**Background**

Children from about four years old practise sums and words with flash cards: a question on one face, the answer on the other. Alone, they tend to peek. A schools and toy supplier wants a table-top robot that makes checking the answer part of the game. The child posts a card into its mouth, and the robot gives it back with the answer up. The toy should look like a friendly tracked robot with a face, ears and arms.

**Goals**

- Turn over gloss-laminated cards of 57 x 87 x 0.4 mm, with 4 mm corners, weighing 1.5 g each.
- Hold the set of 20 cards within reach before play, and catch all 20 afterwards without being emptied.
- Store a full pack of 54 cards inside, and keep it there when the toy is carried upside down.
- Stay put on a table while a card is posted with one hand, and stand on a 10 degree slope.
- Let an adult clear a jam with hand tools.

**Constraints**

- No battery or mains supply.
- In use, at most 290 mm high, 130 mm wide and 250 mm long.
- At most 500 g with 20 cards.
- Anything a child can grip takes a 70 N pull; anything a finger can reach takes a 45 N push.
- No small part comes off in a drop from 0.9 m. EN 71 and ASTM F963 apply.
- Dry indoor use.
- 30,000 toys a year.
- The maker is a toy firm with plastics moulding, printing, cutting, sewing, assembly and packing. It buys tooling, fasteners, springs, magnets, electronics and sheet goods from outside.

## Design

**What the card and the child ask for**

With no battery, the simplest source of energy is a 1.5 g card falling from the mouth. It weighs 0.015 N, so nothing that needs a push can stand in its way. The child is the heavy load: 70 N on anything that can be gripped and 45 N from a finger. The card's 87 mm length sets the size of the body.

**Turning a card by its own weight**

One way is to let the card roll sideways off a narrow shelf. It then needs a clear shaft 87 mm long all the way down, which leaves little room for a neck. The turn also happens in free fall. Even a 200 mm drop lasts only √(2 x 0.2 / 9.81) = 0.2 s, so the card must spin at about 16 rad/s, set only by how it leaves the shelf.

I choose a C-shaped chute that turns the card end over end, guided throughout. The back of the bend has a 60 mm radius and the inner guide 28 mm. With runners and roof counted, a straight card bridging the bend has at least 97 mm at the tightest place, against its 87 mm.

The mouth is 200 mm above the table. Its throat is 61 x 6.5 mm at the inner end and flares outward at 7 degrees. Behind its lower lip the inner guide's tip rises at 25 degrees, starting 0.7 mm below the lip, so a card posted nose down rides over it. The card then tips onto a 36 degree slope. Its nose travels about 94 mm from the tipping edge before it meets the back of the bend. By then the tail is free to follow.

**Getting it out and into the tray**

The exit ramp falls forward at 44 degrees for 94.5 mm, longer than the card. With friction of 0.4, a card starting from rest at its top leaves at √(2 x 9.81 x 0.0945 x (sin 44° - 0.4 cos 44°)) = 0.87 m/s. On a tray floor falling 4 degrees that carries it about 0.12 m, enough for its own length. At friction 0.56 the same sum gives 0.06 m, and the card stops half out. Landing losses and speed gained in the bend are left out, so this needs a trial.

**No seam in the card's way**

The body splits down the middle, so guides moulded into its halves would put a joint along the centre of the path. Instead one scoop forms the back of the bend, the ramp and both side walls. Its walls are 62 mm apart at the front and 60.6 mm at the back, by draft. A separate roof laps over its top like a shingle, about 24 mm above where the card strikes, so no edge faces the card. The inner guide is screwed in from the front. All three are ABS, mostly 1.2 mm thick. The ramp thickens to 2.4 mm at its lip, where a finger reaches.

**A tray that is also the store**

A fixed tray would keep the toy 222 mm long and leave the cards exposed. A sliding one moves 78 mm and shortens the toy to about 144 mm. At the pile's rear end it is 21.7 mm deep, and 54 cards take 54 x 0.4 = 21.6 mm. When it is stowed, a roof rib on each side lies 0.15 mm above the rim and keeps the pack in.

The tray slides dry on rails falling 3 degrees forward. Two sprung tails, 1.8 mm thick, pass ridges in the shells with about 0.5 mm of bend: 1.5 x 1.8 x 0.5 / 17.8² = 0.4% strain. I estimate about 7 N to open or stow it and about 15 N to pull it right out for emptying. The tray and a full pack weigh about 1 N, so it stays shut when carried.

A 70 N lift at the edge of the open tray's pull bears on ledges 15 mm ahead of the chest, and the tails react 24 mm behind it. They take 70 x 90.5 / 39 = 162 N between them. On tails 25 mm high that is about 9 MPa in bending at their roots; sideways buckling is left for the test.

**Treads that stand still**

Running tracks would let the toy roll away as a card is posted. The wheels are therefore relief on a fixed panel, and a ribbed TPE loop round them grips the table. The toy weighs about 4.4 N, and I expect a posting push under 0.5 N, so friction of 0.11 is enough.

**Two shells and fifteen screws**

At 30,000 a year every plastic piece but the film labels is injection moulded. The shells are ABS with 1.8 mm walls, drawn sideways, with two slides in each mould. Mouth, outlet and card well lie across the seam, so each is an open notch in either half. A lip 0.8 mm thick and 1.2 mm high aligns the seam.

Seven screws close the body, all from the right. Two run along the sole, because the outlet cuts away the front wall from 12.5 to 69 mm above the table. One sits behind the eyes, where the mouth below and the card well above would let the face spring open. Six more screws hold the track panels and two the inner guide. All fifteen are bought 2.6 x 8 mm thread-forming screws.

Ears, arms and hands are ABS and cemented, since each would be a loose part if it came off. One arm peg has π x 6.9 x 7 = 150 mm² of cement, so 70 N straight out on it alone is under 0.5 MPa; a pull on the hand, 18.5 mm further out, also bends it. The card rest and the mouth frame are trapped between the shells. The eye and chest labels are die-cut PET film, and the cards are die-cut laminated board. There are no motors, bearings, cables or hoses.

**Putting it together and clearing a jam**

1. Lay each tread and track panel on its shell, and drive three screws from inside.
2. Cement the roof into the scoop, and screw in the inner guide.
3. Lay the left shell open side up, and put in the chute, mouth frame and card rest.
4. Close with the right shell and drive seven screws.
5. Push in the tray.
6. Cement on ears, arms and hands, then stick the labels across the seam.

No cemented piece covers a screw. To clear a jam, take out the tray and seven screws, and peel or slit the two labels. If the card is still wedged, lift out the chute and undo the inner guide's two screws. A slit label has to be replaced.

**Check against the brief**

| Target | Verdict |
|---|---|
| Turn the card over | To be tested; above a friction of about 0.46 cards may stop half out, and the ramp must then be made steeper |
| Hold 20 cards before play | Met: 8 mm of cards against a 19.9 mm front wall |
| Catch 20 cards | To be tested; I expect it to hold up to about 46, and a nearly full tray to miss cards |
| Store 54 cards, also upside down | To be tested; 21.6 mm of cards in 21.7 mm, under the roof ribs, fits only if they lie flat and are no thicker than 0.4 mm; as that leaves almost nothing for tolerance, the tray must be deepened before release unless the buyer can guarantee the pack's thickness |
| Stay put while posting | To be tested; friction of 0.11 needed |
| 10 degree slope | To be tested; tipping estimated at 24 degrees, and friction of tan 10° = 0.18 needed against sliding |
| Clear a jam with hand tools | Met, at the price of the labels |
| No battery or mains | Met |
| 290 x 130 x 250 mm | Met: 253 high, 263 with 20 cards in the head, 117 wide over the hands, 222 long with the tray out |
| 500 g with 20 cards | To be weighed; 400 g allowed at the outset, about 450 g from the finished volumes |
| 70 N pull | Not met by the open tray when wrenched sideways; the rest to be tested, with two weak spots below |
| 45 N finger push | To be tested |
| 0.9 m drop, EN 71 and ASTM F963 | To be tested |
| 30,000 a year | Moulding and die-cutting suit it; machine and assembly hours for 18 mouldings a toy, 540,000 a year, are still to be worked out |
| Dry indoor use | Met: ABS, TPE, PET, laminated board and screws need no protection there |

The arm is the first weak spot. Under 70 N on the hand I estimate 35 MPa if the pegs alone hold it, against a yield of about 42 MPa. That leaves a sixth in hand for a short pull, before the sharp corner at the peg's root is counted, and rules out a lasting one. The stress at that corner has to be worked out before release, and the peg's wall thickened and its root rounded if it comes too near yield. The second is the open tray. If the toy is held and the tray wrenched sideways, a tail starts to yield at an estimated 30 N and may stay bent at 70 N. A free-standing toy slides away first, but one that a child holds doesn't, so the tray misses the 70 N. Before release the tray must be guided stiffly enough at its back to spare the tails, and take a sideways pull of 70 N while the toy is held. The model doesn't have this stiffer guiding yet.

design.py (build123d, millimetres) builds the pieces and their assembly, and ends with product, the parts list, where each made piece names the folder of its shop programs. Its other words: bodies: what moves as one, the first standing still; joins: how the copies of a body hold; joints: a tree, each at 0 in the pose drawn; holds_by: the pair that keeps a setting, or hand, or load; stops: copies that meet at the end of a range; followers: pushed along until they touch; order: each copy with the way it comes from, and how far; show: about six seconds of the product at work; comes_out: pulls right out; limbs: a latch, tab or flap that bends as part of its piece; carries: the load of its use; yearly: how many are made in a year; spec: the ratings, loads, sizes and flows of such a product; turn: leaves its place by turning. Part 1 of 2:

FILE: design.py
"""A flash card turner in the shape of a robot. It faces -x.

A card is posted into the mouth, tips over the inner guide, turns end over end in a C-shaped chute
and slides down the exit ramp into the tray with its other face up. Nothing is powered.
The exit ramp is one scoop with the back of the bend and the chute's side walls; the two guides lie between these walls.
Pieces on the robot's sides are drawn in side view: X rearward, Y up, Z outward to the robot's left.
"""
import functools
import math

from build123d import *


# Moulding
WALL = 1.8
THIN_WALL = 1.6
RIB = 1.2
DRAFT = 1
RIB_DRAFT = 0.5
EDGE_R = 0.8
ROOT_R = 0.45
PLAY = 0.1

# Cards: bridge size
CARD_L, CARD_W, CARD_T, CARD_R = 87, 57, 0.4, 4
CARDS_IN_REST, CARDS_IN_TRAY = 2, 17  # with the one in the mouth, the pack of 20
CARD_TILT = 6
CARD_ENTERED = 7

# Torso, neck and head; SIDE sizes are half widths
SIDE = 39.5
TORSO_DEPTH, TORSO_TOP = 114.5, 178.5
CHEST_BEVEL = (4, 3.5)
YOKE_FOOT, YOKE_PEAK, YOKE_END = 88.5, (86.5, 187), 169.5
HIP_TOP, HIP_BOTTOM, BASE_DEPTH = 69, 60, 106
NECK_SIDE, NECK_FRONT, NECK_BACK = 34.5, 6.5, 89
FACE_X, CHIN, HEIGHT = 4.5, 184.5, 252
CHIN_SIDE, CROWN_SIDE = 36, 40.5
HEAD_R, HEAD_ROUND_X = 36.5, 68.5
OUTLET_TOP, SILL_TOP = 69, 12.5
SILL_FOOT, TOE_DRAFT = 9.3, 1.3
LIP, LIP_HEIGHT = 0.8, 1.2  # half lap along the seam

# Face and chest
EYE_W, EYE_H, EYE_Z, EYE_RIM = 67, 28, 229, 2.2
EYE_PROUD, EYE_DEPTH = 6, 2.7
MOUTH_W, MOUTH_H, MOUTH_Z, MOUTH_X = 65, 12, 200, 3
THROAT_W, THROAT_H, THROAT_LEAD = 61, 6.5, 7  # at its inner end; it flares outward by the lead-in angle
FLANGE_W, FLANGE_H, FLANGE_T, FLANGE_X = 68, 16, 1.5, 6.2
CHEST_W, CHEST_H, CHEST_R, CHEST_Z, CHEST_PROUD = 46.5, 68, 10, 124.5, 0.8
EYE_LABEL_W, EYE_LABEL_H, LABEL_T = 62, 23, 0.2

# Ears
EAR_AT = (58.5, HEIGHT - HEAD_R)
EAR_R, EAR_H, EAR_RIM, EAR_FLOOR = 12, 6.3, 2.3, 1.8
EAR_HUB_R, EAR_HUB_H = 5.5, 3
EAR_SEAT = 38
EAR_SPIGOT_D, EAR_SPIGOT_L = 9.4, 6

# Card rest in the head
WELL_FRONT, WELL_BACK, WELL_SIDE = 14.5, 85.5, 31
REST_AT, REST_SLOPE = (21.7, 230.8), 16
REST_L, REST_WIDE_L, REST_H, REST_SIDE = 65.5, 57, 19.9, 36.9
REST_RIBS = (12, 33, 54)
REST_JOISTS, JOIST_H = (16, 33, 50), 7

# Chute; each guide is (centre, radius, angle in, angle out, straight before, straight after)
CHUTE_AT, CHUTE_R, RAMP_SLOPE = (27.5, 149.6), 60, 44
GUIDE_T, SIDE_LAP, CEMENT_GAP = 1.2, 3.5, 0.05  # the side walls reach SIDE_LAP past the inner guide's face
LAP_TOP, LAP_END = 22, 16  # between these angles the outer guide lies on the exit ramp like a shingle, well above where the card strikes
CHUTE = (CHUTE_AT, CHUTE_R, 87, RAMP_SLOPE - 90, 22.7, 94.5)
OUTER_GUIDE = (CHUTE_AT, CHUTE_R - GUIDE_T - CEMENT_GAP, CHUTE[2], LAP_END, CHUTE[4], 0)
EXIT_RAMP = (CHUTE_AT, CHUTE_R, LAP_TOP, CHUTE[3], 0, CHUTE[5])
INNER_GUIDE = ((30.5, 146.6), 28, 54, -47, 47.3, 63.6)
TIP_LEAD = 25  # the lead-in on the inner guide's tip, from the level
CHUTE_FRONT = FLANGE_X + FLANGE_T + 2 * PLAY  # where its side walls begin
CHUTE_SIDE = 31  # the side walls are 62 apart at their front, and by their draft 60.6 at the back
RUNNER_H, RUNNER_W, RUNNER_GAP = 0.7, 1.6, 32
BAR_H = 2  # of the outer guide
APRON_L, APRON_T = 40, 2.4  # the smooth end of the exit ramp, which a finger reaches; it thickens evenly to its lip
TOP_TAB, FOOT_TAB, LUG_W, LUG_SCREW, LUG_END = 6, 13, 7, 33.6, 36.8  # of the inner guide
NOTCH_DEPTH, NOTCH_FLARE = 5, 5  # for its lugs, in the side walls
FENCE_SIDE, FENCE_L, FENCE_PLAY, FENCE_LEAD, SEAT_L = 27.5, 5, 0.15, 30, 5  # of the shells' cradles

# Tray; it runs on rails that fall toward the front
TRAY_Z, TRAY_SLOPE, TRAY_TRAVEL = 13, 3, 78
TRAY_FRONT, TRAY_BACK, TRAY_SIDE, TRAY_H, TRAY_DRAFT = -92, 3.7, 33.7, 25, 1.5
TRAY_FLOOR, FLOOR_T, FLOOR_SLOPE = 2.5, 1.5, 1  # the floor lies low enough for a pack of 54
PULL_OUT, PULL_T = 13.5, 2.4
TAIL_END, TAIL_SIDE, TAIL_T = 24, 33.3, 1.8
NIB_X, NIB_FLAT, NIB_PROUD, NIB_FRONT, NIB_BACK = 21.5, 1, 0.8, 50, 30  # front and back are the angles of its flanks
STOW_RIDGE, STOP_RIDGE, RIDGE_RAMP = 33.6, 33.4, 20  # about 7 N stow or open the tray, and about 15 N pull it right out to be emptied
LEDGE_FRONT, LEDGE_BACK, LEDGE_SIDE, LEDGE_T = -16.5, 2, 32, 2.2
TRAY_RAIL_SIDE, TRAY_RAIL_FRONT, ROOF_SIDE, ROOF_FRONT, TRAY_PLAY = 29, -18, 23, 7, 0.15

# Tracks; heights count from the torso's side
TREAD_W, TREAD_T = 12.5, 2.3
CLEATS, CLEAT_H, CLEAT_ROOT, CLEAT_TIP = 35, 1.2, 1.8, 0.9
TREAD_FLANGE, TREAD_FLANGE_T = 8, 1.7
WHEEL_R, FRONT_AXLE, WHEELBASE = 19.5, -6, 93.5
AXLE_Z = WHEEL_R + TREAD_T + CLEAT_H
AXLES = [(FRONT_AXLE, AXLE_Z), (FRONT_AXLE + WHEELBASE, AXLE_Z)]
TOP_WHEEL_AT, TOP_WHEEL_R, TOP_WHEEL_H = (70, 65), 13, 10
IDLER_AT, IDLER_R, IDLER_H = (30, 49), 10.5, 9
TRACK = [(AXLES[0], WHEEL_R), (AXLES[1], WHEEL_R), (TOP_WHEEL_AT, TOP_WHEEL_R)]
SPOKES, SPOKE_W, HUB_R, DOME_R = 4, 4.5, 7.5, 4.3
TANK_AT, TANK_L, TANK_R, TANK_H, TANK_BAND = (40.5, 21.5), 20, 10.2, 6.5, 0.4
COLLAR_AT, COLLAR_R, COLLAR_H = (58.5, 48.5), 5.3, 7.5
PANEL_BACK, PANEL_INSET = 1.5, 5.5
CHEEK_SIDE, CHEEK_RIM, BASE_RIM = 34.2, 1, 1.5
SOLE = AXLE_Z - WHEEL_R - BASE_RIM
CUP_SEAT, CUP_TOP, CUP_D = 36.9, 38.6, 6

# Arms; heights count from the torso's side
ELBOW_AT = (46.5, 102.5)
UPPER_ARM, UPPER_ANGLE = 49, 70
FOREARM, FORE_ANGLE = 57, 156
ARM_H, ARM_BEAD, ARM_FIELD = 5.5, 2.2, 4.7
SHOULDER_R, SHOULDER_RING_R, SHOULDER_HUB_R, SHOULDER_H = 24, 20.3, 11, 9
ELBOW_R, ELBOW_STEP, ELBOW_CAP_R, ELBOW_H = 14.5, 7.5, 12, 14.5
UPPER_END_R, FORE_ROOT_R, WRIST_R = 9, 12.5, 8.5
ROD_R, ROD_AXIS, BELLOWS, BELLOWS_PITCH, BELLOWS_R = 7.3, 0.5, 5, 2.7, 0.9
HAND_R, HAND_BORE_R, CLAW_W, CLAW_FLOOR = 13.2, 10.7, 3, 3.5
PEG_L, SHOULDER_PEG, FORE_PEG, WEB_GAP = 7, 15, 38.5, 4

# Thread-forming screws 2.6 x 8 and their wells
SCREW_D, SCREW_L, SCREW_HEAD_D, SCREW_HEAD_H = 2.6, 8, 4.9, 2.15
PILOT_D, PILOT_L, CLEAR_D, BOSS_D = 2.05, 7, 2.9, 5.5
WELL_D, SOLE_WELL_D, WELL_WALL = 7, 6, 1.2
# The shell screws all go in from the right, where nothing covers them
SOLE_POST_IN, SOLE_POST_Z = 17.5, 6.6  # from each axle, in the gap between tread and track panel
SOLE_POSTS = [(AXLES[0][0] + SOLE_POST_IN, SOLE_POST_Z), (AXLES[1][0] - SOLE_POST_IN, SOLE_POST_Z)]
SEAM_POSTS = [EAR_AT, COLLAR_AT]
LONG_POSTS, LONG_JOINT = [(10, 101), (102, 122), (12.5, EYE_Z)], 28  # in chest, back and face; they cross the seam, so that the left side has no hole for them


def polar(radius, angle, centre=(0, 0)):
    return Vector(centre) + Vector(radius, 0).rotate(Axis.Z, angle)


def slope(angle):
    return math.tan(math.radians(angle))


SHOULDER, WRIST = polar(UPPER_ARM, UPPER_ANGLE), polar(FOREARM, FORE_ANGLE)
PEGS = [SHOULDER - Vector(SHOULDER_PEG, 0), polar(FORE_PEG, FORE_ANGLE)]
SOCKETS = [Vector(ELBOW_AT) + peg for peg in PEGS]
HEAD_LEAN = math.degrees(math.atan2(CROWN_SIDE - CHIN_SIDE, HEIGHT - CHIN))
ON_TRAY = Location((0, TRAY_Z), TRAY_SLOPE)
ON_REST = Location(REST_AT, REST_SLOPE)
PILE_X = (TRAY_FRONT + TRAY_BACK) / 2
ON_FLOOR = Location((PILE_X, 0, TRAY_FLOOR), (0, -FLOOR_SLOPE, 0))
LUG_AT = polar(INNER_GUIDE[1] - 0.4, 0, INNER_GUIDE[0])  # where the inner guide's lugs meet their bosses


def front_view(x, z=0):
    """In a shell: the plane at depth x that looks forward, with its origin at height z on the seam."""
    return Plane((x, z, 0), x_dir=(0, 0, 1), z_dir=(-1, 0, 0))


def drafted(outline, root, tip, angle=DRAFT):
    """The outline, true at the height root, drawn to the height tip with draft."""
    prisms = []
    for face in outline.faces():
        with BuildPart() as prism:
            extrude(face.moved(Pos(Z=root)), abs(tip - root), dir=(0, 0, tip - root))
            draft(prism.faces().filter_by(Plane.XY, reverse=True), Plane((0, 0, root), z_dir=(0, 0, tip - root)), angle)
        prisms.append(prism.solid())
    return Part(prisms)


def rounded_oblong(width, height, radius):
    with BuildSketch() as sketch:
        RectangleRounded(width, height, radius)
    return sketch.sketch


def oblong(x0, x1, y0, y1, place=Location()):
    with BuildSketch() as sketch:
        with Locations(place * Pos(x0, y0)):
            Rectangle(x1 - x0, y1 - y0, align=Align.MIN)
    return sketch.sketch


def discs(radius, *centres):
    with BuildSketch() as sketch:
        with Locations(*centres):
            Circle(radius)
    return sketch.sketch


def belt(wheels, grow=0):
    """The outline round (centre, radius) circles that are listed anticlockwise."""
    pairs = list(zip(wheels, wheels[1:] + wheels[:1]))
    spans = [Vector(b) - Vector(a) for (a, _), (b, _) in pairs]
    normals = [math.degrees(math.atan2(v.Y, v.X) - math.acos((ra - rb) / v.length)) for v, ((_, ra), (_, rb)) in zip(spans, pairs)]
    with BuildSketch() as sketch:
        with BuildLine():
            for ((a, ra), (b, rb)), now, after in zip(pairs, normals, normals[1:] + normals[:1]):
                Line(polar(ra + grow, now, a), polar(rb + grow, now, b))
                CenterArc(b, rb + grow, now, (after - now) % 360)
        make_face()
    return sketch.sketch


def turned(points, edge_r=0, rounded=()):
    """A solid of revolution about Z from (radius, height) points; the points numbered in rounded get edge_r."""
    with BuildPart() as solid:
        with BuildSketch(Plane.XZ) as section:
            with BuildLine():
                Polyline(*points, close=True)
            make_face()
            if rounded:
                fillet([section.vertices().sort_by_distance(points[k])[0] for k in rounded], edge_r)
        revolve(axis=Axis.Z)
    return solid.part


# ---------------------------------------------------------------- shells

def yoke_at(x):
    """Height of the torso's sloping back at x."""
    return YOKE_PEAK[1] + (YOKE_END - YOKE_PEAK[1]) * (x - YOKE_PEAK[0]) / (TORSO_DEPTH - YOKE_PEAK[0])


def torso_outline():
    round_r = WHEEL_R + BASE_RIM
    heel = (BASE_DEPTH, AXLE_Z + math.sqrt(round_r**2 - (BASE_DEPTH - AXLES[1][0]) ** 2))
    sole = (AXLES[1][0], SOLE)
    with BuildSketch() as sketch:
        with BuildLine():
            Polyline(heel, (BASE_DEPTH, HIP_BOTTOM), (TORSO_DEPTH, HIP_TOP), (TORSO_DEPTH, YOKE_END), YOKE_PEAK, (YOKE_FOOT, TORSO_TOP),
                     (CHEST_BEVEL[0], TORSO_TOP), (0, TORSO_TOP - CHEST_BEVEL[1]), (0, SOLE), sole)
            TangentArc(sole, heel, tangent=(1, 0))
        make_face()
    return sketch.sketch


def neck_outline():
    low, high = TORSO_TOP - 10, CHIN + 10
    with BuildSketch() as sketch:
        with BuildLine():
            Polyline((NECK_FRONT, low), (BASE_DEPTH, low), (BASE_DEPTH, yoke_at(BASE_DEPTH)), (NECK_BACK, yoke_at(NECK_BACK)),
                     (NECK_BACK, high), (NECK_FRONT, high), close=True)
        make_face()
    return sketch.sketch


def head_outline():
    nape = (HEAD_ROUND_X + math.sqrt(HEAD_R**2 - (HEIGHT - HEAD_R - CHIN) ** 2), CHIN)
    with BuildSketch() as sketch:
        with BuildLine():
            Polyline(nape, (FACE_X, CHIN), (FACE_X, HEIGHT), (HEAD_ROUND_X, HEIGHT))
            TangentArc((HEAD_ROUND_X, HEIGHT), nape, tangent=(1, 0))
        make_face()
    return sketch.sketch


def at_seam(outline, inset):
    """An outline as it lies on the seam, inset from the skin."""
    with BuildSketch() as sketch:
        add(outline)
        offset(amount=SIDE * slope(DRAFT) - inset, kind=Kind.INTERSECTION)
    return sketch.sketch


@functools.cache
def half_body(inset=0):
    """Torso, neck and head from the seam outward, inset from the skin."""
    corner_r = ROOT_R if inset else EDGE_R
    with BuildPart() as torso:
        add(drafted(at_seam(torso_outline(), inset), 0, SIDE - inset))
        fillet([e for e in torso.edges().group_by(Axis.Z)[-1] if e.center().Y > 2 * AXLE_Z], corner_r)
    with BuildPart() as head:
        add(drafted(at_seam(head_outline(), inset), 0, CROWN_SIDE + 1))
        split(bisect_by=Plane((0, CHIN, CHIN_SIDE - inset), z_dir=(0, -slope(HEAD_LEAN), 1)), keep=Keep.BOTTOM)
        fillet(head.faces().sort_by(Axis.Z)[-1].edges(), corner_r)
    with BuildPart() as body:
        add([torso.part, head.part, drafted(at_seam(neck_outline(), inset), 0, NECK_SIDE - inset)])
    return body.part


def along_chute(guide, rise=0, short=0):
    """Start, arc start, arc middle, arc end and end of a guide's line, rise further from its centre."""
    centre, radius, angle_in, angle_out, before, after = guide
    first, middle, last = (polar(radius + rise, a, centre) for a in (angle_in, (angle_in + angle_out) / 2, angle_out))
    return polar(before, angle_in + 90, first), first, middle, last, polar(after - short, angle_out - 90, last)


def chute_side(x):
    """Half the chute's width over its side walls, at the depth x."""
    return CHUTE_SIDE + GUIDE_T - (x - CHUTE_FRONT) * slope(RIB_DRAFT)


def apron_back(short):
    """The underside of the exit ramp, short of its lip."""
    return along_chute(EXIT_RAMP, APRON_T - (APRON_T - GUIDE_T) * short / APRON_L, short)[-1]


def cradle(at, outward):
    """A rib across the chute's outline: a seat under the side wall, and a fence with a lead-in beside it."""
    place, root = Location(at, outward), SIDE - WALL / 2
    with BuildPart() as rib:
        add(drafted(oblong(FENCE_PLAY - 0.05, FENCE_L, -RIB / 2, RIB / 2, place), root, FENCE_SIDE, RIB_DRAFT))
        split(bisect_by=Plane(place * Location((FENCE_PLAY, 0, FENCE_SIDE + 2.5), (0, 90 - FENCE_LEAD, 0))))
        add(drafted(oblong(-SEAT_L, FENCE_L, -RIB / 2, RIB / 2, place), root, chute_side(at.X) + PLAY / 2, RIB_DRAFT))
    return rib.part


def rail(front, back, face, thickness):
    """A rail for the tray in side view, with a lead-in at its front; it lies above its face, or below if the thickness is negative."""
    with BuildSketch() as sketch:
        with Locations(ON_TRAY):
            corners = [(front + 1.5, face), (back, face), (back, face + thickness), (front, face + thickness), (front, face + math.copysign(0.7, thickness))]
            Polygon(*(corners if thickness > 0 else corners[::-1]), align=None)
    return sketch.sketch


def shell_ribs():
    """What stands on the inside of a side wall."""
    root, under_rest, over_tray = SIDE - WALL / 2, -THIN_WALL - PLAY, TRAY_H + TRAY_PLAY
    # Five cradles hold the chute
    outer, inner = along_chute(CHUTE, GUIDE_T), along_chute(INNER_GUIDE, -SIDE_LAP)
    cradles = [cradle(polar(8, CHUTE[2] - 90, outer[0]), CHUTE[2]), cradle(polar(CHUTE_R + GUIDE_T, 0, CHUTE_AT), 0),
               cradle(apron_back(APRON_L / 2), CHUTE[3]), cradle(inner[1], INNER_GUIDE[2] + 180), cradle((inner[3] + inner[4]) / 2, INNER_GUIDE[3] + 180)]
    # One rib closes the outlet beside the chute, and one backs the mouth frame
    jambs = [oblong(CHUTE_FRONT, CHUTE_FRONT + RIB, low, high)
             for low, high in ((TRAY_Z + over_tray + 1, inner[4].Y + 3), (MOUTH_Z - FLANGE_H / 2, MOUTH_Z + FLANGE_H / 2))]
    rest = [oblong(under_rest - RIB, REST_WIDE_L, under_rest - RIB, under_rest, ON_REST) + oblong(under_rest - RIB, under_rest, under_rest - RIB, HEAD_R, ON_REST),
            *(oblong(u - RIB / 2, u + RIB / 2, PLAY, HEAD_R, ON_REST) for u in REST_RIBS)]
    # The tray's lower rail, with a prop under the end of the tail, and its rear stop
    tray = [rail(TRAY_RAIL_FRONT, TORSO_DEPTH, -TRAY_PLAY, -WALL), oblong(TAIL_END - 1 - RIB, TAIL_END - 1, -TRAY_Z, -1, ON_TRAY),
            oblong(TAIL_END + TRAY_TRAVEL, TORSO_DEPTH, TRAY_H - 4 - RIB, TRAY_H - 4, ON_TRAY)]
    # The track back overhangs the tray's rim and holds it down; further in, a roof keeps the cards in the tray
    ledge, roof = rail(LEDGE_FRONT, LEDGE_BACK, over_tray, LEDGE_T), rail(ROOF_FRONT, TORSO_DEPTH, over_tray, THIN_WALL)
    beside_chute = [*jambs, oblong(LEDGE_BACK - 1, ROOF_FRONT + 2, over_tray, over_tray + LEDGE_T, ON_TRAY)]
    with BuildPart() as within:
        add([half_body(WALL / 2), drafted(belt(TRACK), CUP_SEAT, TRAY_RAIL_SIDE - 1, RIB_DRAFT)])
        extrude(oblong(0, CHUTE_FRONT - PLAY / 2, MOUTH_Z - FLANGE_H, MOUTH_Z + FLANGE_H), CROWN_SIDE, mode=Mode.SUBTRACT)
    with BuildPart() as ribs:
        add(cradles)
        for outlines, tip in ((beside_chute, chute_side(0) + PLAY), (tray, TRAY_RAIL_SIDE), ([ledge], LEDGE_SIDE), ([roof], ROOF_SIDE)):
            add([drafted(outline, root, tip, RIB_DRAFT) for outline in outlines])
        add([drafted(outline, CROWN_SIDE - WALL / 2, WELL_SIDE + PLAY, RIB_DRAFT) for outline in rest])
        add(within.part, mode=Mode.INTERSECT)
    return ribs.part


def ridge(x, tip, back, low, high):
    """A detent on the track back for the nib of the tray's tail; its flat ends at x, and its rear flank has the angle back."""
    foot = CHEEK_SIDE + 0.2
    with BuildPart() as detent:
        with BuildSketch(Plane(ON_TRAY * Plane.XZ.location).offset(-high)):
            Polygon((x - 0.6 - (foot - tip) / slope(RIDGE_RAMP), foot), (x - 0.6, tip), (x, tip), (x + (foot - tip) / slope(back), foot), align=None)
        extrude(amount=high - low)
    return detent.part


def windows():
    """The outlet, the mouth and the card well."""
    with BuildPart() as notches:
        extrude(oblong(-4, 4, SILL_TOP, OUTLET_TOP), SIDE - WALL)
        extrude(oblong(0, FLANGE_X + 1, MOUTH_Z - MOUTH_H / 2 - PLAY, MOUTH_Z + MOUTH_H / 2 + PLAY), MOUTH_W / 2 + 2 * PLAY)
        extrude(oblong(WELL_FRONT, WELL_BACK, HEIGHT - 9, HEIGHT + 4), WELL_SIDE)
    return notches.part


def eye_rim():
    """The whole visor with its label seat, on both sides of the seam."""
    with BuildPart() as visor:
        with BuildSketch(front_view(FACE_X + 1, EYE_Z)):
            SlotOverall(EYE_W, EYE_H)
        extrude(amount=EYE_PROUD + 1, taper=DRAFT)
        with BuildSketch(front_view(FACE_X - EYE_PROUD, EYE_Z)):
            SlotOverall(EYE_W - 2 * EYE_RIM, EYE_H - 2 * EYE_RIM)
        extrude(amount=-EYE_DEPTH, taper=DRAFT, mode=Mode.SUBTRACT)
        fillet(visor.edges().group_by(Axis.X)[0], EDGE_R)
    return visor.part


def eye_hollow():
    """Cores the visor from behind."""
    floor, radius = FACE_X - EYE_PROUD + EYE_DEPTH + THIN_WALL, EYE_H / 2 - WALL
    with BuildPart() as hollow:
        with BuildSketch(Plane((floor, EYE_Z, 0), x_dir=(slope(DRAFT), 0, 1), z_dir=(1, 0, -slope(DRAFT)))):
            add(belt([((-radius, 0), radius), ((EYE_W / 2 - EYE_H / 2, 0), radius - 0.6)]))
        extrude(amount=FLANGE_X - floor + 1)
    return hollow.part


def well_bores(centres, diameter, floor):
    """Wells from the outside down to the height floor."""
    return drafted(discs(diameter / 2, *centres), SIDE, floor, RIB_DRAFT)


def ear_socket():
    return drafted(discs(EAR_SPIGOT_D / 2 + PLAY, EAR_AT), EAR_SEAT, EAR_SEAT - EAR_SPIGOT_L - 0.3, RIB_DRAFT)


def seam_strip(play):
    """The inner half of the wall on the seam, less the sill, the face, the card well and the sole's posts."""
    outlines, gap = (torso_outline(), neck_outline(), head_outline()), 2 - 3 * play
    with BuildSketch() as strip:
        add([at_seam(outline, WALL - LIP - play) for outline in outlines])
        add([at_seam(outline, WALL + play) for outline in outlines], mode=Mode.SUBTRACT)
        add([oblong(-3, 2 + gap, 0, OUTLET_TOP + gap), oblong(0, FLANGE_X + 1, MOUTH_Z - FLANGE_H / 2 - gap, EYE_Z + EYE_H / 2 + gap),
             oblong(WELL_FRONT - gap, WELL_BACK + gap, HEIGHT - 9, HEIGHT + 3),
             *(oblong(x - SOLE_WELL_D / 2 - gap, x + SOLE_WELL_D / 2 + gap, 0, z) for x, z in SOLE_POSTS)], mode=Mode.SUBTRACT)
    return strip.sketch


@functools.cache
def half_shell():
    """All that the two shells have in common."""
    nib_foot = NIB_X - NIB_FLAT / 2 - NIB_PROUD / slope(NIB_FRONT)
    with BuildPart() as shell:
        add(half_body())
        add(eye_rim())
        with BuildSketch(front_view(CHEST_PROUD, CHEST_Z)):  # flat seat of the chest label
            RectangleRounded(CHEST_W, CHEST_H, CHEST_R)
        extrude(amount=2 * CHEST_PROUD)
        add([half_body(WALL), eye_hollow()], mode=Mode.SUBTRACT)
        split(bisect_by=Plane.XY)
        add(windows(), mode=Mode.SUBTRACT)
        # The track back overhangs the sill under the tray: the sill is drafted like a rib, thicker at its foot, and bevelled for the shut-off
        add([drafted(oblong(0.4, back, SOLE + 0.5, top), CHEEK_SIDE + 1, 0, RIB_DRAFT) for back, top in ((WALL, SILL_TOP), (WALL + RIB, SILL_FOOT))])
        add([drafted(outline, 0, CHEEK_SIDE + 1, RIB_DRAFT) for outline in (oblong(-2, 0.2, 0, SILL_TOP + 1), oblong(-2, 4, SILL_TOP - 0.4, SILL_TOP + 2))], mode=Mode.SUBTRACT)
        add(drafted(oblong(-5, PLAY, -4, 4, Location((0, SOLE), 45)), CHEEK_SIDE + 1, 0, -TOE_DRAFT), mode=Mode.SUBTRACT)
        # Track back: the side wall steps in behind the tread, and reaches forward beside the tray
        add(drafted(belt(TRACK, CHEEK_RIM), SIDE, CHEEK_SIDE))
        add(shell_ribs())
        add(drafted(belt(TRACK, CHEEK_RIM - WALL), SIDE, CHEEK_SIDE + WALL), mode=Mode.SUBTRACT)
        add(drafted(belt(TRACK, -PANEL_INSET - 0.5) - belt(TRACK, -PANEL_INSET - 0.5 - RIB), CHEEK_SIDE + WALL, SIDE, RIB_DRAFT))  # backs the tread's flange
        add(drafted(discs(CUP_D / 2 + THIN_WALL, *AXLES), CHEEK_SIDE + WALL, CUP_TOP))  # cups for the track screws
        add(drafted(discs(CUP_D / 2, *AXLES), CHEEK_SIDE, CUP_SEAT), mode=Mode.SUBTRACT)
        with Locations(*[(*at, CUP_TOP) for at, _ in TRACK]):
            Hole(CLEAR_D / 2, CUP_TOP - CHEEK_SIDE)
        # A low ridge stops the tray when it is out, and a high one keeps it stowed
        add([ridge(nib_foot + 0.3, STOP_RIDGE, NIB_FRONT + 10, -1, 5), ridge(nib_foot + TRAY_TRAVEL - 1, STOW_RIDGE, RIDGE_RAMP, TRAY_H - 10, TRAY_H + 1)])
        # Sockets for the arm's pegs
        add(drafted(discs(WELL_D / 2 + WELL_WALL, *SOCKETS), SIDE, SIDE - PEG_L, RIB_DRAFT))
        add(well_bores(SOCKETS, WELL_D, SIDE - PEG_L), mode=Mode.SUBTRACT)
        # Ear seat, square to the screw on the leaning side of the head
        add(drafted(discs(EAR_R - 0.5, EAR_AT), EAR_SEAT - 1.5, EAR_SEAT))
        add(drafted(discs(EAR_R + 2 * PLAY, EAR_AT), CROWN_SIDE, EAR_SEAT), mode=Mode.SUBTRACT)
        add(drafted(discs(EAR_SPIGOT_D / 2 + PLAY + WELL_WALL, EAR_AT), EAR_SEAT - 0.5, EAR_SEAT - EAR_SPIGOT_L - WALL, RIB_DRAFT))
    return shell.part


def posts(foot):
    """The tubes round the wells of the ear, the collar and the sole, from the side wall down to the height foot.
    Those of the sole stand on it, and the first props the tray's rail."""
    sill_x = SOLE_POSTS[0][0]
    with BuildPart() as tubes:
        add([drafted(discs(WELL_D / 2 + WELL_WALL, at), root, foot, RIB_DRAFT) for at, root in zip(SEAM_POSTS, (EAR_SEAT - 1, SIDE))])
        add(drafted(discs(SOLE_WELL_D / 2 + WELL_WALL, *SOLE_POSTS), SIDE, foot, RIB_DRAFT))
        add([drafted(oblong(x - SOLE_WELL_D / 2, x + SOLE_WELL_D / 2, SOLE + 0.3, z), CUP_SEAT - 1.5, foot, RIB_DRAFT) for x, z in SOLE_POSTS])
        add(drafted(oblong(sill_x - 2, sill_x + 2, SOLE_POST_Z, TRAY_Z - 0.5), CUP_SEAT - 1.5, TRAY_RAIL_SIDE + 0.5, RIB_DRAFT))
    return tubes.part


def make_left_shell():
    """It has the screws' bosses; its wells are blind and only core them out."""
    floor = PILOT_L + THIN_WALL
    with BuildPart() as shell:
        add(half_shell())
        add(posts(PILOT_L))
        add(drafted(discs(BOSS_D / 2, *SEAM_POSTS, *SOLE_POSTS), PILOT_L, 0, RIB_DRAFT))
        add([drafted(oblong(x - 1.5, x + 1.5, SOLE, z), PILOT_L, 0, RIB_DRAFT) for x, z in SOLE_POSTS])
        add(drafted(discs(BOSS_D / 2, *LONG_POSTS), SIDE - WALL, LONG_JOINT, RIB_DRAFT))
        add([ear_socket(), well_bores(SEAM_POSTS, WELL_D, floor), well_bores(SOLE_POSTS, SOLE_WELL_D, floor)], mode=Mode.SUBTRACT)
        with Locations(*SEAM_POSTS, *SOLE_POSTS):
            Hole(PILOT_D / 2, PILOT_L)
        with Locations(*[(*at, LONG_JOINT) for at in LONG_POSTS]):
            Hole(PILOT_D / 2, SIDE - WALL - LONG_JOINT)
        extrude(seam_strip(PLAY), LIP_HEIGHT + 2 * PLAY, dir=(0, 0, 1), mode=Mode.SUBTRACT)  # rebate for the other shell's lip
    return shell.part


def make_right_shell():
    """The screws' heads lie at the bottom of its wells. The long posts end in a funnel that finds the boss."""
    with BuildPart() as shell:
        add(half_shell())
        add([posts(0), drafted(discs(WELL_D / 2 + WELL_WALL, *LONG_POSTS), SIDE - WALL, -LONG_JOINT - LIP_HEIGHT, RIB_DRAFT)])
        add([ear_socket(), well_bores(SEAM_POSTS, WELL_D, WALL), well_bores(SOLE_POSTS, SOLE_WELL_D, WALL), well_bores(LONG_POSTS, WELL_D, WALL - LONG_JOINT),
             drafted(discs(BOSS_D / 2, *LONG_POSTS), -LONG_JOINT, -LONG_JOINT - LIP_HEIGHT, -20)], mode=Mode.SUBTRACT)
        with Locations(*SEAM_POSTS, *SOLE_POSTS, *[(*at, -LONG_JOINT) for at in LONG_POSTS]):
            Hole(CLEAR_D / 2, WALL + 1)
        extrude(seam_strip(0), LIP_HEIGHT, dir=(0, 0, -1))
        mirror(about=Plane.XY, mode=Mode.REPLACE)
    return shell.part


# ---------------------------------------------------------------- card path

BAR_FOOT = along_chute(CHUTE, GUIDE_T + CEMENT_GAP)[0].Y  # on top of the side walls
TIP_FOOT = along_chute(INNER_GUIDE, -GUIDE_T)[0]  # where the inner guide's lead-in begins


def inside_guide(guide, rise=0):
    """All that lies in front of a guide's line."""
    line = along_chute(guide, rise)
    start, end = polar(10, guide[2] + 90, line[0]), polar(10, guide[3] - 90, line[4])
    with BuildSketch() as sketch:
        with BuildLine():
            ThreePointArc(*line[1:4])
            Polyline(line[3], end, (-20, end.Y), (-20, start.Y), start, line[1])
        make_face()
    return sketch.sketch


def guide_plate(guide, back, thicker=()):
    """A guide's plate in side view; back is its thickness, outward from the guide's centre. thicker: the last points of its back, if that isn't parallel."""
    face, rear = along_chute(guide), along_chute(guide, back)
    with BuildSketch() as sketch:
        with BuildLine():
            Polyline(face[1], *((face[0], rear[0]) if guide[4] else ()), rear[1])
            ThreePointArc(*rear[1:4])
            Polyline(rear[3], *((*(thicker or rear[4:]), face[4]) if guide[5] else ()), face[3])
            ThreePointArc(*face[1:4])
        make_face()
    return sketch.sketch


def across_chute(outline, inset):
    """A side view drawn across the chute, inset from the outside of its side walls, whose draft it takes."""
    with BuildPart() as solid:
        extrude(outline, SIDE, both=True)
        for way in (1, -1):
            split(bisect_by=Plane((0, 0, way * (chute_side(0) - inset)), z_dir=(-slope(RIB_DRAFT), 0, -way)))
    return solid.part


def runners(guide, back, short=0):
    """Two narrow ribs on which the card slides. back is 1 if the plate lies outside the guide's line, and -1 if inside."""
    start, first, middle, last, end = along_chute(guide, short=short)
    with BuildLine() as line:
        if guide[4]:
            Line(start, first)
        ThreePointArc(first, middle, last)
        Line(last, end)
    with BuildPart() as ribs:
        with BuildSketch(Plane(start, x_dir=(0, 0, back), z_dir=polar(1, guide[2] + 90))) as section:
            with GridLocations(RUNNER_GAP, 0, 2, 1):
                Polygon((-RUNNER_W / 2, 0), (-RUNNER_W / 4, -RUNNER_H), (RUNNER_W / 4, -RUNNER_H), (RUNNER_W / 2, 0), (0, GUIDE_T / 2), align=None)
            fillet(section.vertices().group_by(Axis.Y)[0], ROOT_R)
        sweep(path=line.wire())
    return ribs.part


def guide_tabs():
    """Each end of the inner guide is wider, and lies in notches of the side walls: its tip, the way inward from there, and its length."""
    line = along_chute(INNER_GUIDE)
    return [(line[0], INNER_GUIDE[2] - 90, TOP_TAB), (line[4], INNER_GUIDE[3] + 90, FOOT_TAB)]


def tab_corners(tip, angle, length, play):
    """Round a tab in side view: its face from the tip inward, then its back."""
    inward, back = polar(1, angle), polar(1, angle + math.copysign(90, angle))
    return [tip + inward * along + back * deep for along, deep in ((-play, -play), (length + play, -play), (length + play, GUIDE_T + play), (-play, GUIDE_T + play))]


def exit_ramp_outline():
    """The scoop in side view. The notches for the inner guide open toward the front."""
    with BuildSketch() as sketch:
        add(inside_guide(CHUTE))
        add([inside_guide(INNER_GUIDE, -SIDE_LAP), oblong(-SIDE, CHUTE_FRONT, 0, HEIGHT)], mode=Mode.SUBTRACT)
        with Locations(Location(LUG_AT, -90)):  # flared, which leads the lugs in
            Trapezoid(LUG_W + 2 * PLAY + 2 * NOTCH_DEPTH * slope(NOTCH_FLARE), NOTCH_DEPTH, 90 - NOTCH_FLARE, align=(Align.CENTER, Align.MAX), mode=Mode.SUBTRACT)
        for tip, angle, length in guide_tabs():
            corners = tab_corners(tip, angle, length, PLAY)[:3]
            with BuildLine():
                Polyline(polar(-5, angle, corners[0]), *corners[1:], polar(2 * length, 180 - math.copysign(5, angle), corners[2]), close=True)
            make_face(mode=Mode.SUBTRACT)
        add(guide_plate(CHUTE, GUIDE_T, (apron_back(APRON_L), apron_back(0))))
    return sketch.sketch


def between_walls():
    """The scoop's hollow in side view; it is open at the top, down to the lap."""
    with BuildSketch() as sketch:
        add([inside_guide(CHUTE), guide_plate((CHUTE_AT, CHUTE_R, CHUTE[2], LAP_TOP, SIDE, 0), 2 * GUIDE_T)])
    return sketch.sketch


def make_exit_ramp():
    """The back of the bend, the ramp and both side walls in one, so that no joint or pocket lies in the card's way."""
    with BuildPart() as ramp:
        add(across_chute(exit_ramp_outline(), 0))
        add(across_chute(between_walls(), GUIDE_T), mode=Mode.SUBTRACT)
        add(runners((CHUTE_AT, CHUTE_R, LAP_END - 0.5, *EXIT_RAMP[3:]), 1, APRON_L))
        # Bosses for the inner guide's screws
        with Locations(front_view(LUG_AT.X, LUG_AT.Y)):
            with GridLocations(2 * LUG_SCREW, 0, 2, 1):
                add(drafted(discs(BOSS_D / 2, (0, 0)), 0, -PILOT_L - THIN_WALL, RIB_DRAFT))
                Hole(PILOT_D / 2, PILOT_L)
    return ramp.part


def make_outer_guide():
    """It roofs the chute. The ends of the bar along its front lie on the side walls, and its tail on the exit ramp; both are cemented."""
    web = oblong(CHUTE_FRONT, CHUTE_FRONT + THIN_WALL, along_chute(OUTER_GUIDE)[0].Y, BAR_FOOT + BAR_H / 2)
    with BuildPart() as guide:
        add(across_chute(guide_plate(OUTER_GUIDE, GUIDE_T) + web, GUIDE_T + PLAY))
        with Locations(front_view(CHUTE_FRONT, BAR_FOOT)):
            add(drafted(oblong(-CHUTE_SIDE - GUIDE_T, CHUTE_SIDE + GUIDE_T, 0, BAR_H), 0, -THIN_WALL))
    return guide.part


def make_inner_guide():
    """It lies between the side walls, held by a tab at each corner and a screwed lug on each side."""
    with BuildPart() as guide:
        add(across_chute(guide_plate(INNER_GUIDE, -GUIDE_T), GUIDE_T + 1.5 * PLAY))
        for tab in guide_tabs():
            with BuildSketch(mode=Mode.PRIVATE) as section:
                with BuildLine():
                    Polyline(*tab_corners(*tab, 0), close=True)
                make_face()
            add(across_chute(section.sketch, PLAY))
        add(runners(INNER_GUIDE, -1))
        # The tip rises from behind the mouth's lower lip, so that a card posted nose down rides over it
        split(bisect_by=Plane(TIP_FOOT, z_dir=polar(1, 90 + TIP_LEAD)), keep=Keep.BOTTOM)
        with BuildSketch(front_view(LUG_AT.X, LUG_AT.Y)):
            RectangleRounded(2 * LUG_END, LUG_W, 1.5)
            Rectangle(2 * CHUTE_SIDE - 10, LUG_W, mode=Mode.SUBTRACT)
            with GridLocations(2 * LUG_SCREW, 0, 2, 1):
                Circle(CLEAR_D / 2, mode=Mode.SUBTRACT)
        extrude(amount=THIN_WALL)
    return guide.part


def make_card_rest():
    """Its floor's top is z = 0, and the cards lean on the wall at x = 0."""
    with BuildSketch() as floor:
        add([oblong(-THIN_WALL, REST_WIDE_L, -REST_SIDE, REST_SIDE), oblong(0, REST_L, -WELL_SIDE + 0.3, WELL_SIDE - 0.3)])
        fillet(floor.vertices().filter_by_position(Axis.X, 1, REST_L), 1)
    with BuildPart() as rest:
        add(drafted(floor.sketch, 0, -THIN_WALL))
        add(drafted(oblong(-THIN_WALL, 0, -REST_SIDE, REST_SIDE), 0, REST_H, RIB_DRAFT))
        for u in REST_JOISTS:  # they carry a finger's push to the shells' ledges
            add(drafted(oblong(u - RIB / 2, u + RIB / 2, -WELL_SIDE + 0.5, WELL_SIDE - 0.5), -THIN_WALL, -THIN_WALL - JOIST_H, RIB_DRAFT))
    return rest.part


def make_mouth_frame():
    """The flange's face is z = 0, and the rim points to +z."""
    rim = FLANGE_X - MOUTH_X
    with BuildPart() as frame:
        add(drafted(rounded_oblong(FLANGE_W, FLANGE_H, 1), 0, -FLANGE_T))
        add(drafted(rounded_oblong(MOUTH_W, MOUTH_H, 0.6), 0, rim))
        add(drafted(oblong(-THROAT_W / 2, THROAT_W / 2, -THROAT_H / 2, THROAT_H / 2), -FLANGE_T, rim, -THROAT_LEAD), mode=Mode.SUBTRACT)
    return frame.part


def make_tray():
    """The skirt stands on z = 0, and x = 0 lies under the chest when the tray is out."""
    def plan(inset):
        with BuildSketch() as sketch:
            add(oblong(TRAY_FRONT + inset, TRAY_BACK - inset, -TRAY_SIDE + inset, TRAY_SIDE - inset))
            fillet(sketch.vertices(), 1.5 if inset else 1.2)
        return sketch.sketch

    def pocket(outline, root, floor, angle):
        with BuildPart() as room:
            add(drafted(outline, root, TRAY_H - root, angle))
            split(bisect_by=Plane(ON_FLOOR).offset(floor), keep=Keep.TOP if root else Keep.BOTTOM)
        return room.part

    skirt = TRAY_H * slope(TRAY_DRAFT) + 1.4
    with BuildSketch() as pull:
        with BuildLine():
            edge = ThreePointArc((TRAY_FRONT + 0.6, TRAY_SIDE - 0.8), (TRAY_FRONT - PULL_OUT, 0), (TRAY_FRONT + 0.6, -TRAY_SIDE + 0.8))
            Line(edge @ 0, edge @ 1)
        make_face()
    with BuildPart() as lip:
        add(drafted(pull.sketch, TRAY_H, TRAY_H - PULL_T, TRAY_DRAFT))
        fillet(lip.edges().filter_by(GeomType.CIRCLE), EDGE_R)
    flanks = [(NIB_FLAT / 2 + (NIB_PROUD + 0.3) / slope(angle)) for angle in (NIB_FRONT, NIB_BACK)]
    with BuildSketch() as tails:
        with Locations((NIB_X, TAIL_SIDE)):
            Polygon((-flanks[0], -0.3), (flanks[1], -0.3), (NIB_FLAT / 2, NIB_PROUD), (-NIB_FLAT / 2, NIB_PROUD), align=None)
        add(oblong(TRAY_BACK - 1.5, TAIL_END, TAIL_SIDE - TAIL_T, TAIL_SIDE))
        mirror(about=Plane.XZ)
    with BuildPart() as tray:
        add([drafted(plan(0), TRAY_H, 0, TRAY_DRAFT), lip.part])
        # Two tails run between the rails; their nibs spring past the shells' ridges
        add(drafted(tails.sketch, TRAY_H, 0, RIB_DRAFT))
        add([pocket(plan(THIN_WALL), TRAY_H, 0, TRAY_DRAFT), pocket(plan(skirt), 0, -FLOOR_T, DRAFT)], mode=Mode.SUBTRACT)
        fillet(tray.faces().filter_by(Axis(ON_FLOOR)).sort_by(Axis.Z)[-1].edges(), ROOT_R)
    return tray.part


def make_card():
    with BuildPart() as card:
        with BuildSketch():
            RectangleRounded(CARD_L, CARD_W, CARD_R)
        extrude(amount=CARD_T)
    return card.part

# ---------------------------------------------------------------- tracks

def make_left_tread():
    with BuildSketch() as ribbed:
        add(belt(TRACK, TREAD_T))
        rim = ribbed.wire()
        for k in range(CLEATS):
            spot, way = rim.position_at((k + 0.5) / CLEATS), rim.tangent_at((k + 0.5) / CLEATS)
            with Locations(Location(spot, math.degrees(math.atan2(way.Y, way.X)))):
                Polygon((-CLEAT_ROOT / 2, 0), (-CLEAT_TIP / 2, -CLEAT_H), (CLEAT_TIP / 2, -CLEAT_H), (CLEAT_ROOT / 2, 0), (0, CLEAT_H), align=None)
    with BuildPart() as tread:
        add(drafted(ribbed.sketch, TREAD_W, 0, RIB_DRAFT))
        add(drafted(belt(TRACK, PLAY), TREAD_W, TREAD_FLANGE_T, RIB_DRAFT), mode=Mode.SUBTRACT)
        add(drafted(belt(TRACK, -TREAD_FLANGE), TREAD_FLANGE_T, 0), mode=Mode.SUBTRACT)
    return tread.part


def road_wheel():
    """A dished wheel with four spokes and a domed hub, whose boss takes a track screw."""
    step, floor, pocket, foot = 8.8, 6.2, 3.7, CUP_TOP - SIDE
    rim_r, step_r, back_r = WHEEL_R - 1.4, WHEEL_R - 2.6, WHEEL_R - THIN_WALL

    def spoke(width, inner, outer, low, drop):
        with BuildPart() as wedge:
            add(drafted(oblong(inner, outer, -width / 2, width / 2), low, TREAD_W))
            split(bisect_by=Plane((HUB_R, 0, floor + 0.4 - drop), z_dir=(-slope(25), 0, 1)), keep=Keep.BOTTOM)
        return wedge.part

    with BuildPart() as wheel:
        add(turned([(WHEEL_R, PANEL_BACK), (WHEEL_R - 0.15, TREAD_W), (rim_r, TREAD_W), (rim_r - 0.1, step), (step_r, step), (step_r - 0.1, floor),
                    (HUB_R, floor), (HUB_R - 0.2, pocket), (0, pocket), (0, foot), (BOSS_D / 2, foot), (BOSS_D / 2 + 0.1, pocket - THIN_WALL),
                    (HUB_R + 1.4, pocket - THIN_WALL), (HUB_R + 1.6, floor - THIN_WALL), (back_r - 0.1, floor - THIN_WALL), (back_r, PANEL_BACK)], 0.4, (1, 2)))
        with Locations((0, 0, pocket)):
            Sphere(DOME_R, arc_size1=0, align=None)
        with PolarLocations(0, SPOKES, 45):
            add(spoke(SPOKE_W, HUB_R - 1.5, rim_r + 0.4, pocket - 0.5, 0) - turned([(HUB_R + 1, 0), (WHEEL_R, 0), (WHEEL_R, floor - 0.5), (HUB_R + 1, floor - 0.5)]))
            add(spoke(SPOKE_W - 2.8, HUB_R + 3, step_r, floor - THIN_WALL, 1.8), mode=Mode.SUBTRACT)
        with Locations((0, 0, foot)):
            Hole(PILOT_D / 2, PILOT_L)
    return wheel.part


def small_wheel(radius, height, floor, stepped):
    """A coned dish with a ringed hub."""
    rim_r, back_r = radius - 1.2, radius - THIN_WALL
    dish = [(rim_r - 0.1, height - 2), (rim_r - 1.6, height - 2), (rim_r - 3.8, floor)] if stepped else [(rim_r - 2.2, floor)]
    hub = [(5.2, floor), (5, floor + 1.2), (3.2, floor + 1.2), (3, floor + 0.2), (2, floor + 0.2), (1.7, floor + 1.2), (0, floor + 1.2)]
    under = [(0, floor - 1.4), (dish[-1][0] + 0.8, floor - 1.4), (back_r - 0.1, floor), (back_r, PANEL_BACK)]
    return turned([(radius, PANEL_BACK), (radius - 0.15, height), (rim_r, height), *dish, *hub, *under], 0.4, (1, 2))


def tank(inset):
    """The round-ended bulge between the road wheels."""
    with BuildPart() as bulge:
        axis = Vector(*TANK_AT, PANEL_BACK + THIN_WALL + TANK_H - TANK_R)
        with BuildSketch(Plane(axis)):
            SlotCenterToCenter(TANK_L, 2 * (TANK_R - inset))
            split(bisect_by=Plane.XZ)
        revolve(axis=Axis(axis, (1, 0, 0)))
        split(bisect_by=Plane.XY.offset(PANEL_BACK + (not inset)))
    return bulge.part


def tank_band():
    """The tank's barrel stands a little proud of its round ends."""
    with BuildPart() as band:
        add(tank(-TANK_BAND))
        add(drafted(oblong(-TANK_L / 2, TANK_L / 2, -2 * TANK_R, 2 * TANK_R, Location(TANK_AT)), PANEL_BACK + 1, TREAD_W, 5), mode=Mode.INTERSECT)
    return band.part


@functools.cache
def make_left_track_panel():
    wheels = [*((at, WHEEL_R, road_wheel()) for at in AXLES), (TOP_WHEEL_AT, TOP_WHEEL_R, small_wheel(TOP_WHEEL_R, TOP_WHEEL_H, 4, True)),
              (IDLER_AT, IDLER_R, small_wheel(IDLER_R, IDLER_H, 5.3, False))]
    with BuildPart() as panel:
        add(drafted(belt(TRACK, -PANEL_INSET), PANEL_BACK, PANEL_BACK + THIN_WALL))
        for at, radius, wheel in wheels:
            with Locations(at):
                Cylinder(radius - 1, 2 * TREAD_W, mode=Mode.SUBTRACT)
                add(wheel)
        add([tank(0), tank_band()])
        add(tank(THIN_WALL), mode=Mode.SUBTRACT)
        # The top wheel's boss stands on the track back and takes the third track screw
        add(drafted(discs(BOSS_D / 2, TOP_WHEEL_AT), PANEL_BACK + THIN_WALL, CHEEK_SIDE + WALL - SIDE, RIB_DRAFT))
        with Locations((*TOP_WHEEL_AT, CHEEK_SIDE + WALL - SIDE)):
            Hole(PILOT_D / 2, PILOT_L)
        # Collar round a well of the shell; on the right it leads to a shell screw
        add([drafted(discs(COLLAR_R, COLLAR_AT), PANEL_BACK, end) for end in (COLLAR_H, 0)])
        add(drafted(discs(WELL_D / 2 + 0.3, COLLAR_AT), COLLAR_H, 0), mode=Mode.SUBTRACT)
    return panel.part


def make_right_track_panel():
    with BuildPart() as panel:
        add(make_left_track_panel())
        with Locations(*SOLE_POSTS):  # room for the driver
            Hole(SOLE_WELL_D / 2, TREAD_W)
        mirror(about=Plane.XY, mode=Mode.REPLACE)
    return panel.part


def make_right_tread():
    with BuildPart() as tread:
        add(make_left_tread())
        with Locations(*SOLE_POSTS):  # through the flange to the sole's screws
            Hole(SOLE_WELL_D / 2 - PLAY, TREAD_FLANGE_T)
        mirror(about=Plane.XY, mode=Mode.REPLACE)
    return tread.part


# ---------------------------------------------------------------- arms, hands, ears, labels

def arm_outline(inset):
    with BuildSketch() as sketch:
        add([belt([((0, 0), UPPER_END_R), (SHOULDER, SHOULDER_R)], -inset), belt([((0, 0), FORE_ROOT_R), (WRIST, WRIST_R)], -inset)])
        Circle(ELBOW_R - inset)
    return sketch.sketch


def rod(angle, start, end, radius, rings=()):
    """A round link that runs out from the elbow; rings are the places of its ribs."""
    with BuildPart() as link:
        with BuildSketch(Plane.XY.offset(ROD_AXIS).rotated((0, 0, angle))):
            add(oblong(start, end, 0, radius))
            for s in rings:
                with Locations((s, radius - 0.1)):
                    Circle(BELLOWS_R)
        revolve(axis=Axis((0, 0, ROD_AXIS), polar(1, angle)))
        split(bisect_by=Plane.XY.offset(WALL))
    return link.part


@functools.cache
def make_left_arm():
    """Its origin is the elbow, on the flat back."""
    ceiling, cuff = ARM_FIELD - THIN_WALL, FOREARM - HAND_R - 0.5
    bellows = [ELBOW_R + 1.6 + k * BELLOWS_PITCH for k in range(BELLOWS)]
    ring, hub, dish = SHOULDER_RING_R, SHOULDER_HUB_R, ARM_FIELD + 0.5
    # Cored from the back, but for the wrist, which stands out past the chest; two webs carry a pull on the hand to the peg
    with BuildPart() as hollow:
        add(drafted(arm_outline(THIN_WALL) - discs(HAND_R + 2.5, WRIST), 0, ceiling))
        add([rod(UPPER_ANGLE, 0, UPPER_ARM - ring - 0.5, ROD_R - THIN_WALL), rod(FORE_ANGLE, 0, cuff - THIN_WALL, ROD_R - THIN_WALL)])
        for y in (-WEB_GAP / 2, WEB_GAP / 2):
            add(drafted(oblong(FORE_PEG + 1, FOREARM, y - THIN_WALL / 2, y + THIN_WALL / 2, Rot(Z=FORE_ANGLE)), ROD_R, 0, RIB_DRAFT), mode=Mode.SUBTRACT)
    with BuildPart() as arm:
        add(drafted(arm_outline(0), 0, ARM_H))
        add(drafted(arm_outline(ARM_BEAD), ARM_H, ARM_FIELD), mode=Mode.SUBTRACT)
        add([rod(UPPER_ANGLE, ELBOW_CAP_R - 1, UPPER_ARM - ring + 1.5, ROD_R, bellows), rod(FORE_ANGLE, ELBOW_CAP_R - 1, cuff, ROD_R, [*bellows, cuff - 1.5])])
        with Locations(SHOULDER):
            Cylinder(ring - 1, 2 * ELBOW_H, mode=Mode.SUBTRACT)
            add(turned([(0, 0), (ring + 0.2, 0), (ring, SHOULDER_H), (ring - 2, SHOULDER_H), (ring - 2.2, dish), (hub + 0.2, dish), (hub, SHOULDER_H),
                        (8.6, SHOULDER_H), (8.4, SHOULDER_H - 0.8), (7.6, SHOULDER_H - 0.8), (7.4, SHOULDER_H), (3.5, SHOULDER_H), (3.3, SHOULDER_H - 0.8),
                        (2.5, SHOULDER_H - 0.8), (2.3, SHOULDER_H), (0, SHOULDER_H)], 0.6, (2, 3, 6)))
        add(turned([(0, WALL), (ELBOW_R - 0.3, WALL), (ELBOW_R - 0.4, ELBOW_STEP), (ELBOW_CAP_R + 1, ELBOW_STEP), (ELBOW_CAP_R, ELBOW_H), (0, ELBOW_H)], 0.5, (2, 4)))
        add(drafted(oblong(0.5, ELBOW_R, -0.8, 0.8, Rot(Z=-6)), ELBOW_H, ELBOW_H - 0.7), mode=Mode.SUBTRACT)
        add(hollow.part, mode=Mode.SUBTRACT)
        add([drafted(discs(hub - THIN_WALL, SHOULDER), WALL, SHOULDER_H - 2.2), drafted(discs(ELBOW_CAP_R - 0.3, (0, 0)), WALL, ELBOW_H - WALL, 7)], mode=Mode.SUBTRACT)
        # Wrist cup, on which the hand is cemented
        add(drafted(discs(HAND_BORE_R - 0.05, WRIST), 0, ARM_H))
        add(drafted(discs(HAND_BORE_R - THIN_WALL, WRIST), ARM_H, THIN_WALL), mode=Mode.SUBTRACT)
        # Hollow pegs for the shell's sockets
        for peg, root in zip(PEGS, (ceiling, ROD_AXIS + ROD_R - THIN_WALL)):
            taper = (root + PEG_L + 1) * slope(RIB_DRAFT)
            butt = WELL_D / 2 - PLAY / 2
            tip = butt - taper
            with Locations(Location(peg, FORE_ANGLE)):
                add(turned([(0, root + 0.3), (butt, root + 0.3), (tip, 0.4 - PEG_L), (tip - 0.3, -PEG_L), (0, -PEG_L)]))
                add(turned([(0, -PEG_L), (tip - RIB, -PEG_L), (tip - RIB - taper, root - 0.2), (0, root - 0.2)]), mode=Mode.SUBTRACT)
    return arm.part


def make_right_arm():
    with BuildPart() as arm:
        add(make_left_arm())
        mirror(about=Plane.XY, mode=Mode.REPLACE)
    return arm.part


HAND_CENTRE = ARM_H + PLAY


def wrist_notch():
    """Lets the forearm into the hand, and keys the hand on it."""
    return drafted(belt([((-FOREARM, 0), FORE_ROOT_R), ((0, 0), WRIST_R)], PLAY), 0, HAND_CENTRE)


def claw_slot():
    return drafted(oblong(-1, HAND_R + 1, -CLAW_W / 2, CLAW_W / 2), HAND_CENTRE + HAND_R, HAND_CENTRE + CLAW_FLOOR)


def claw_walls():
    """Close the slot toward the inside."""
    with BuildPart() as walls:
        add(drafted(oblong(-1 - RIB, HAND_R, -CLAW_W / 2 - RIB, CLAW_W / 2 + RIB), HAND_CENTRE + HAND_R, HAND_CENTRE + CLAW_FLOOR - RIB))
        with Locations((0, 0, HAND_CENTRE)):
            Sphere(HAND_R - RIB, rotation=(90, 0, 0), mode=Mode.INTERSECT)
    return walls.part


def make_hand():
    """A slotted ball that stands on z = 0; the forearm comes from -x."""
    foot, bore = math.sqrt(HAND_R**2 - HAND_CENTRE**2), HAND_BORE_R - 0.05
    with BuildPart() as hand:
        with BuildSketch(Plane.XZ.rotated((0, 0, 90))):
            with BuildLine():
                ThreePointArc((foot, 0), (HAND_R, HAND_CENTRE), (0, HAND_CENTRE + HAND_R))
                Polyline((foot, 0), (bore + HAND_CENTRE * slope(DRAFT), 0), (bore, HAND_CENTRE))
                CenterArc((0, HAND_CENTRE), bore, 0, 90)
                Line((0, HAND_CENTRE + bore), (0, HAND_CENTRE + HAND_R))
            make_face()
        revolve(axis=Axis.Z)
        add(claw_walls())
        add([wrist_notch(), claw_slot()], mode=Mode.SUBTRACT)
    return hand.part


def make_ear():
    bore, spigot = WELL_D / 2, EAR_SPIGOT_D / 2
    with BuildPart() as ear:
        add(turned([(EAR_R, 0), (EAR_R - 0.2, EAR_H), (EAR_R - EAR_RIM, EAR_H), (EAR_R - EAR_RIM - 0.2, EAR_FLOOR), (EAR_HUB_R + 0.2, EAR_FLOOR), (EAR_HUB_R, EAR_HUB_H),
                    (bore + 0.1, EAR_HUB_H), (bore, -EAR_SPIGOT_L), (spigot - 0.06, -EAR_SPIGOT_L), (spigot, 0)], 0.6, (1, 2, 5)))
    return ear.part


def make_eye_label():
    with BuildPart() as label:
        with BuildSketch():
            SlotOverall(EYE_LABEL_W, EYE_LABEL_H)
        extrude(amount=LABEL_T)
    return label.part


def make_chest_label():
    with BuildPart() as label:
        with BuildSketch():
            RectangleRounded(CHEST_W, CHEST_H, CHEST_R)
        extrude(amount=LABEL_T)
    return label.part


def make_screw():
    """Pan head screw for plastics, 2.6 x 8."""
    shank, head = SCREW_D / 2, SCREW_HEAD_D / 2
    with BuildPart() as screw:
        add(turned([(0, -SCREW_L), (0.25, -SCREW_L), (shank, 2.1 - SCREW_L), (shank, 0), (head, 0), (head, 1.25), (1.65, SCREW_HEAD_H), (0, SCREW_HEAD_H)]))
    return screw.part


# ---------------------------------------------------------------- places

def side_view(out=0, at=(0, 0), turn=0):
    """A side-view piece, out to the robot's left of the seam."""
    return Location(Plane.XZ) * Location(Vector(at) + Vector(0, 0, out), turn)


def facing_front(x, z):
    return Location(Plane((x, 0, z), x_dir=(0, -1, 0), z_dir=(-1, 0, 0)))


TURNED_OVER = Rot(X=180)
HAND_AT = Vector(ELBOW_AT) + WRIST
TRAY_PLACE = Location((0, 0, TRAY_Z), (0, -TRAY_SLOPE, 0))
REST_PLACE = Location((REST_AT[0], 0, REST_AT[1]), (0, -REST_SLOPE, 0))
TIPPING_EDGE = polar((GUIDE_T + RUNNER_H) / math.cos(math.radians(INNER_GUIDE[2] - TIP_LEAD)), TIP_LEAD, TIP_FOOT)
MOUTH_CARD = Location((TIPPING_EDGE.X, 0, TIPPING_EDGE.Y), (0, -CARD_TILT, 0)) * Pos(CARD_ENTERED - CARD_L / 2, 0, 0)
SHELL_SCREWS = [*((at, -WALL) for at in (*SEAM_POSTS, *SOLE_POSTS)), *((at, LONG_JOINT - WALL) for at in LONG_POSTS)]
TRACK_SCREWS = [*((axle, CUP_SEAT) for axle in AXLES), (TOP_WHEEL_AT, CHEEK_SIDE)]
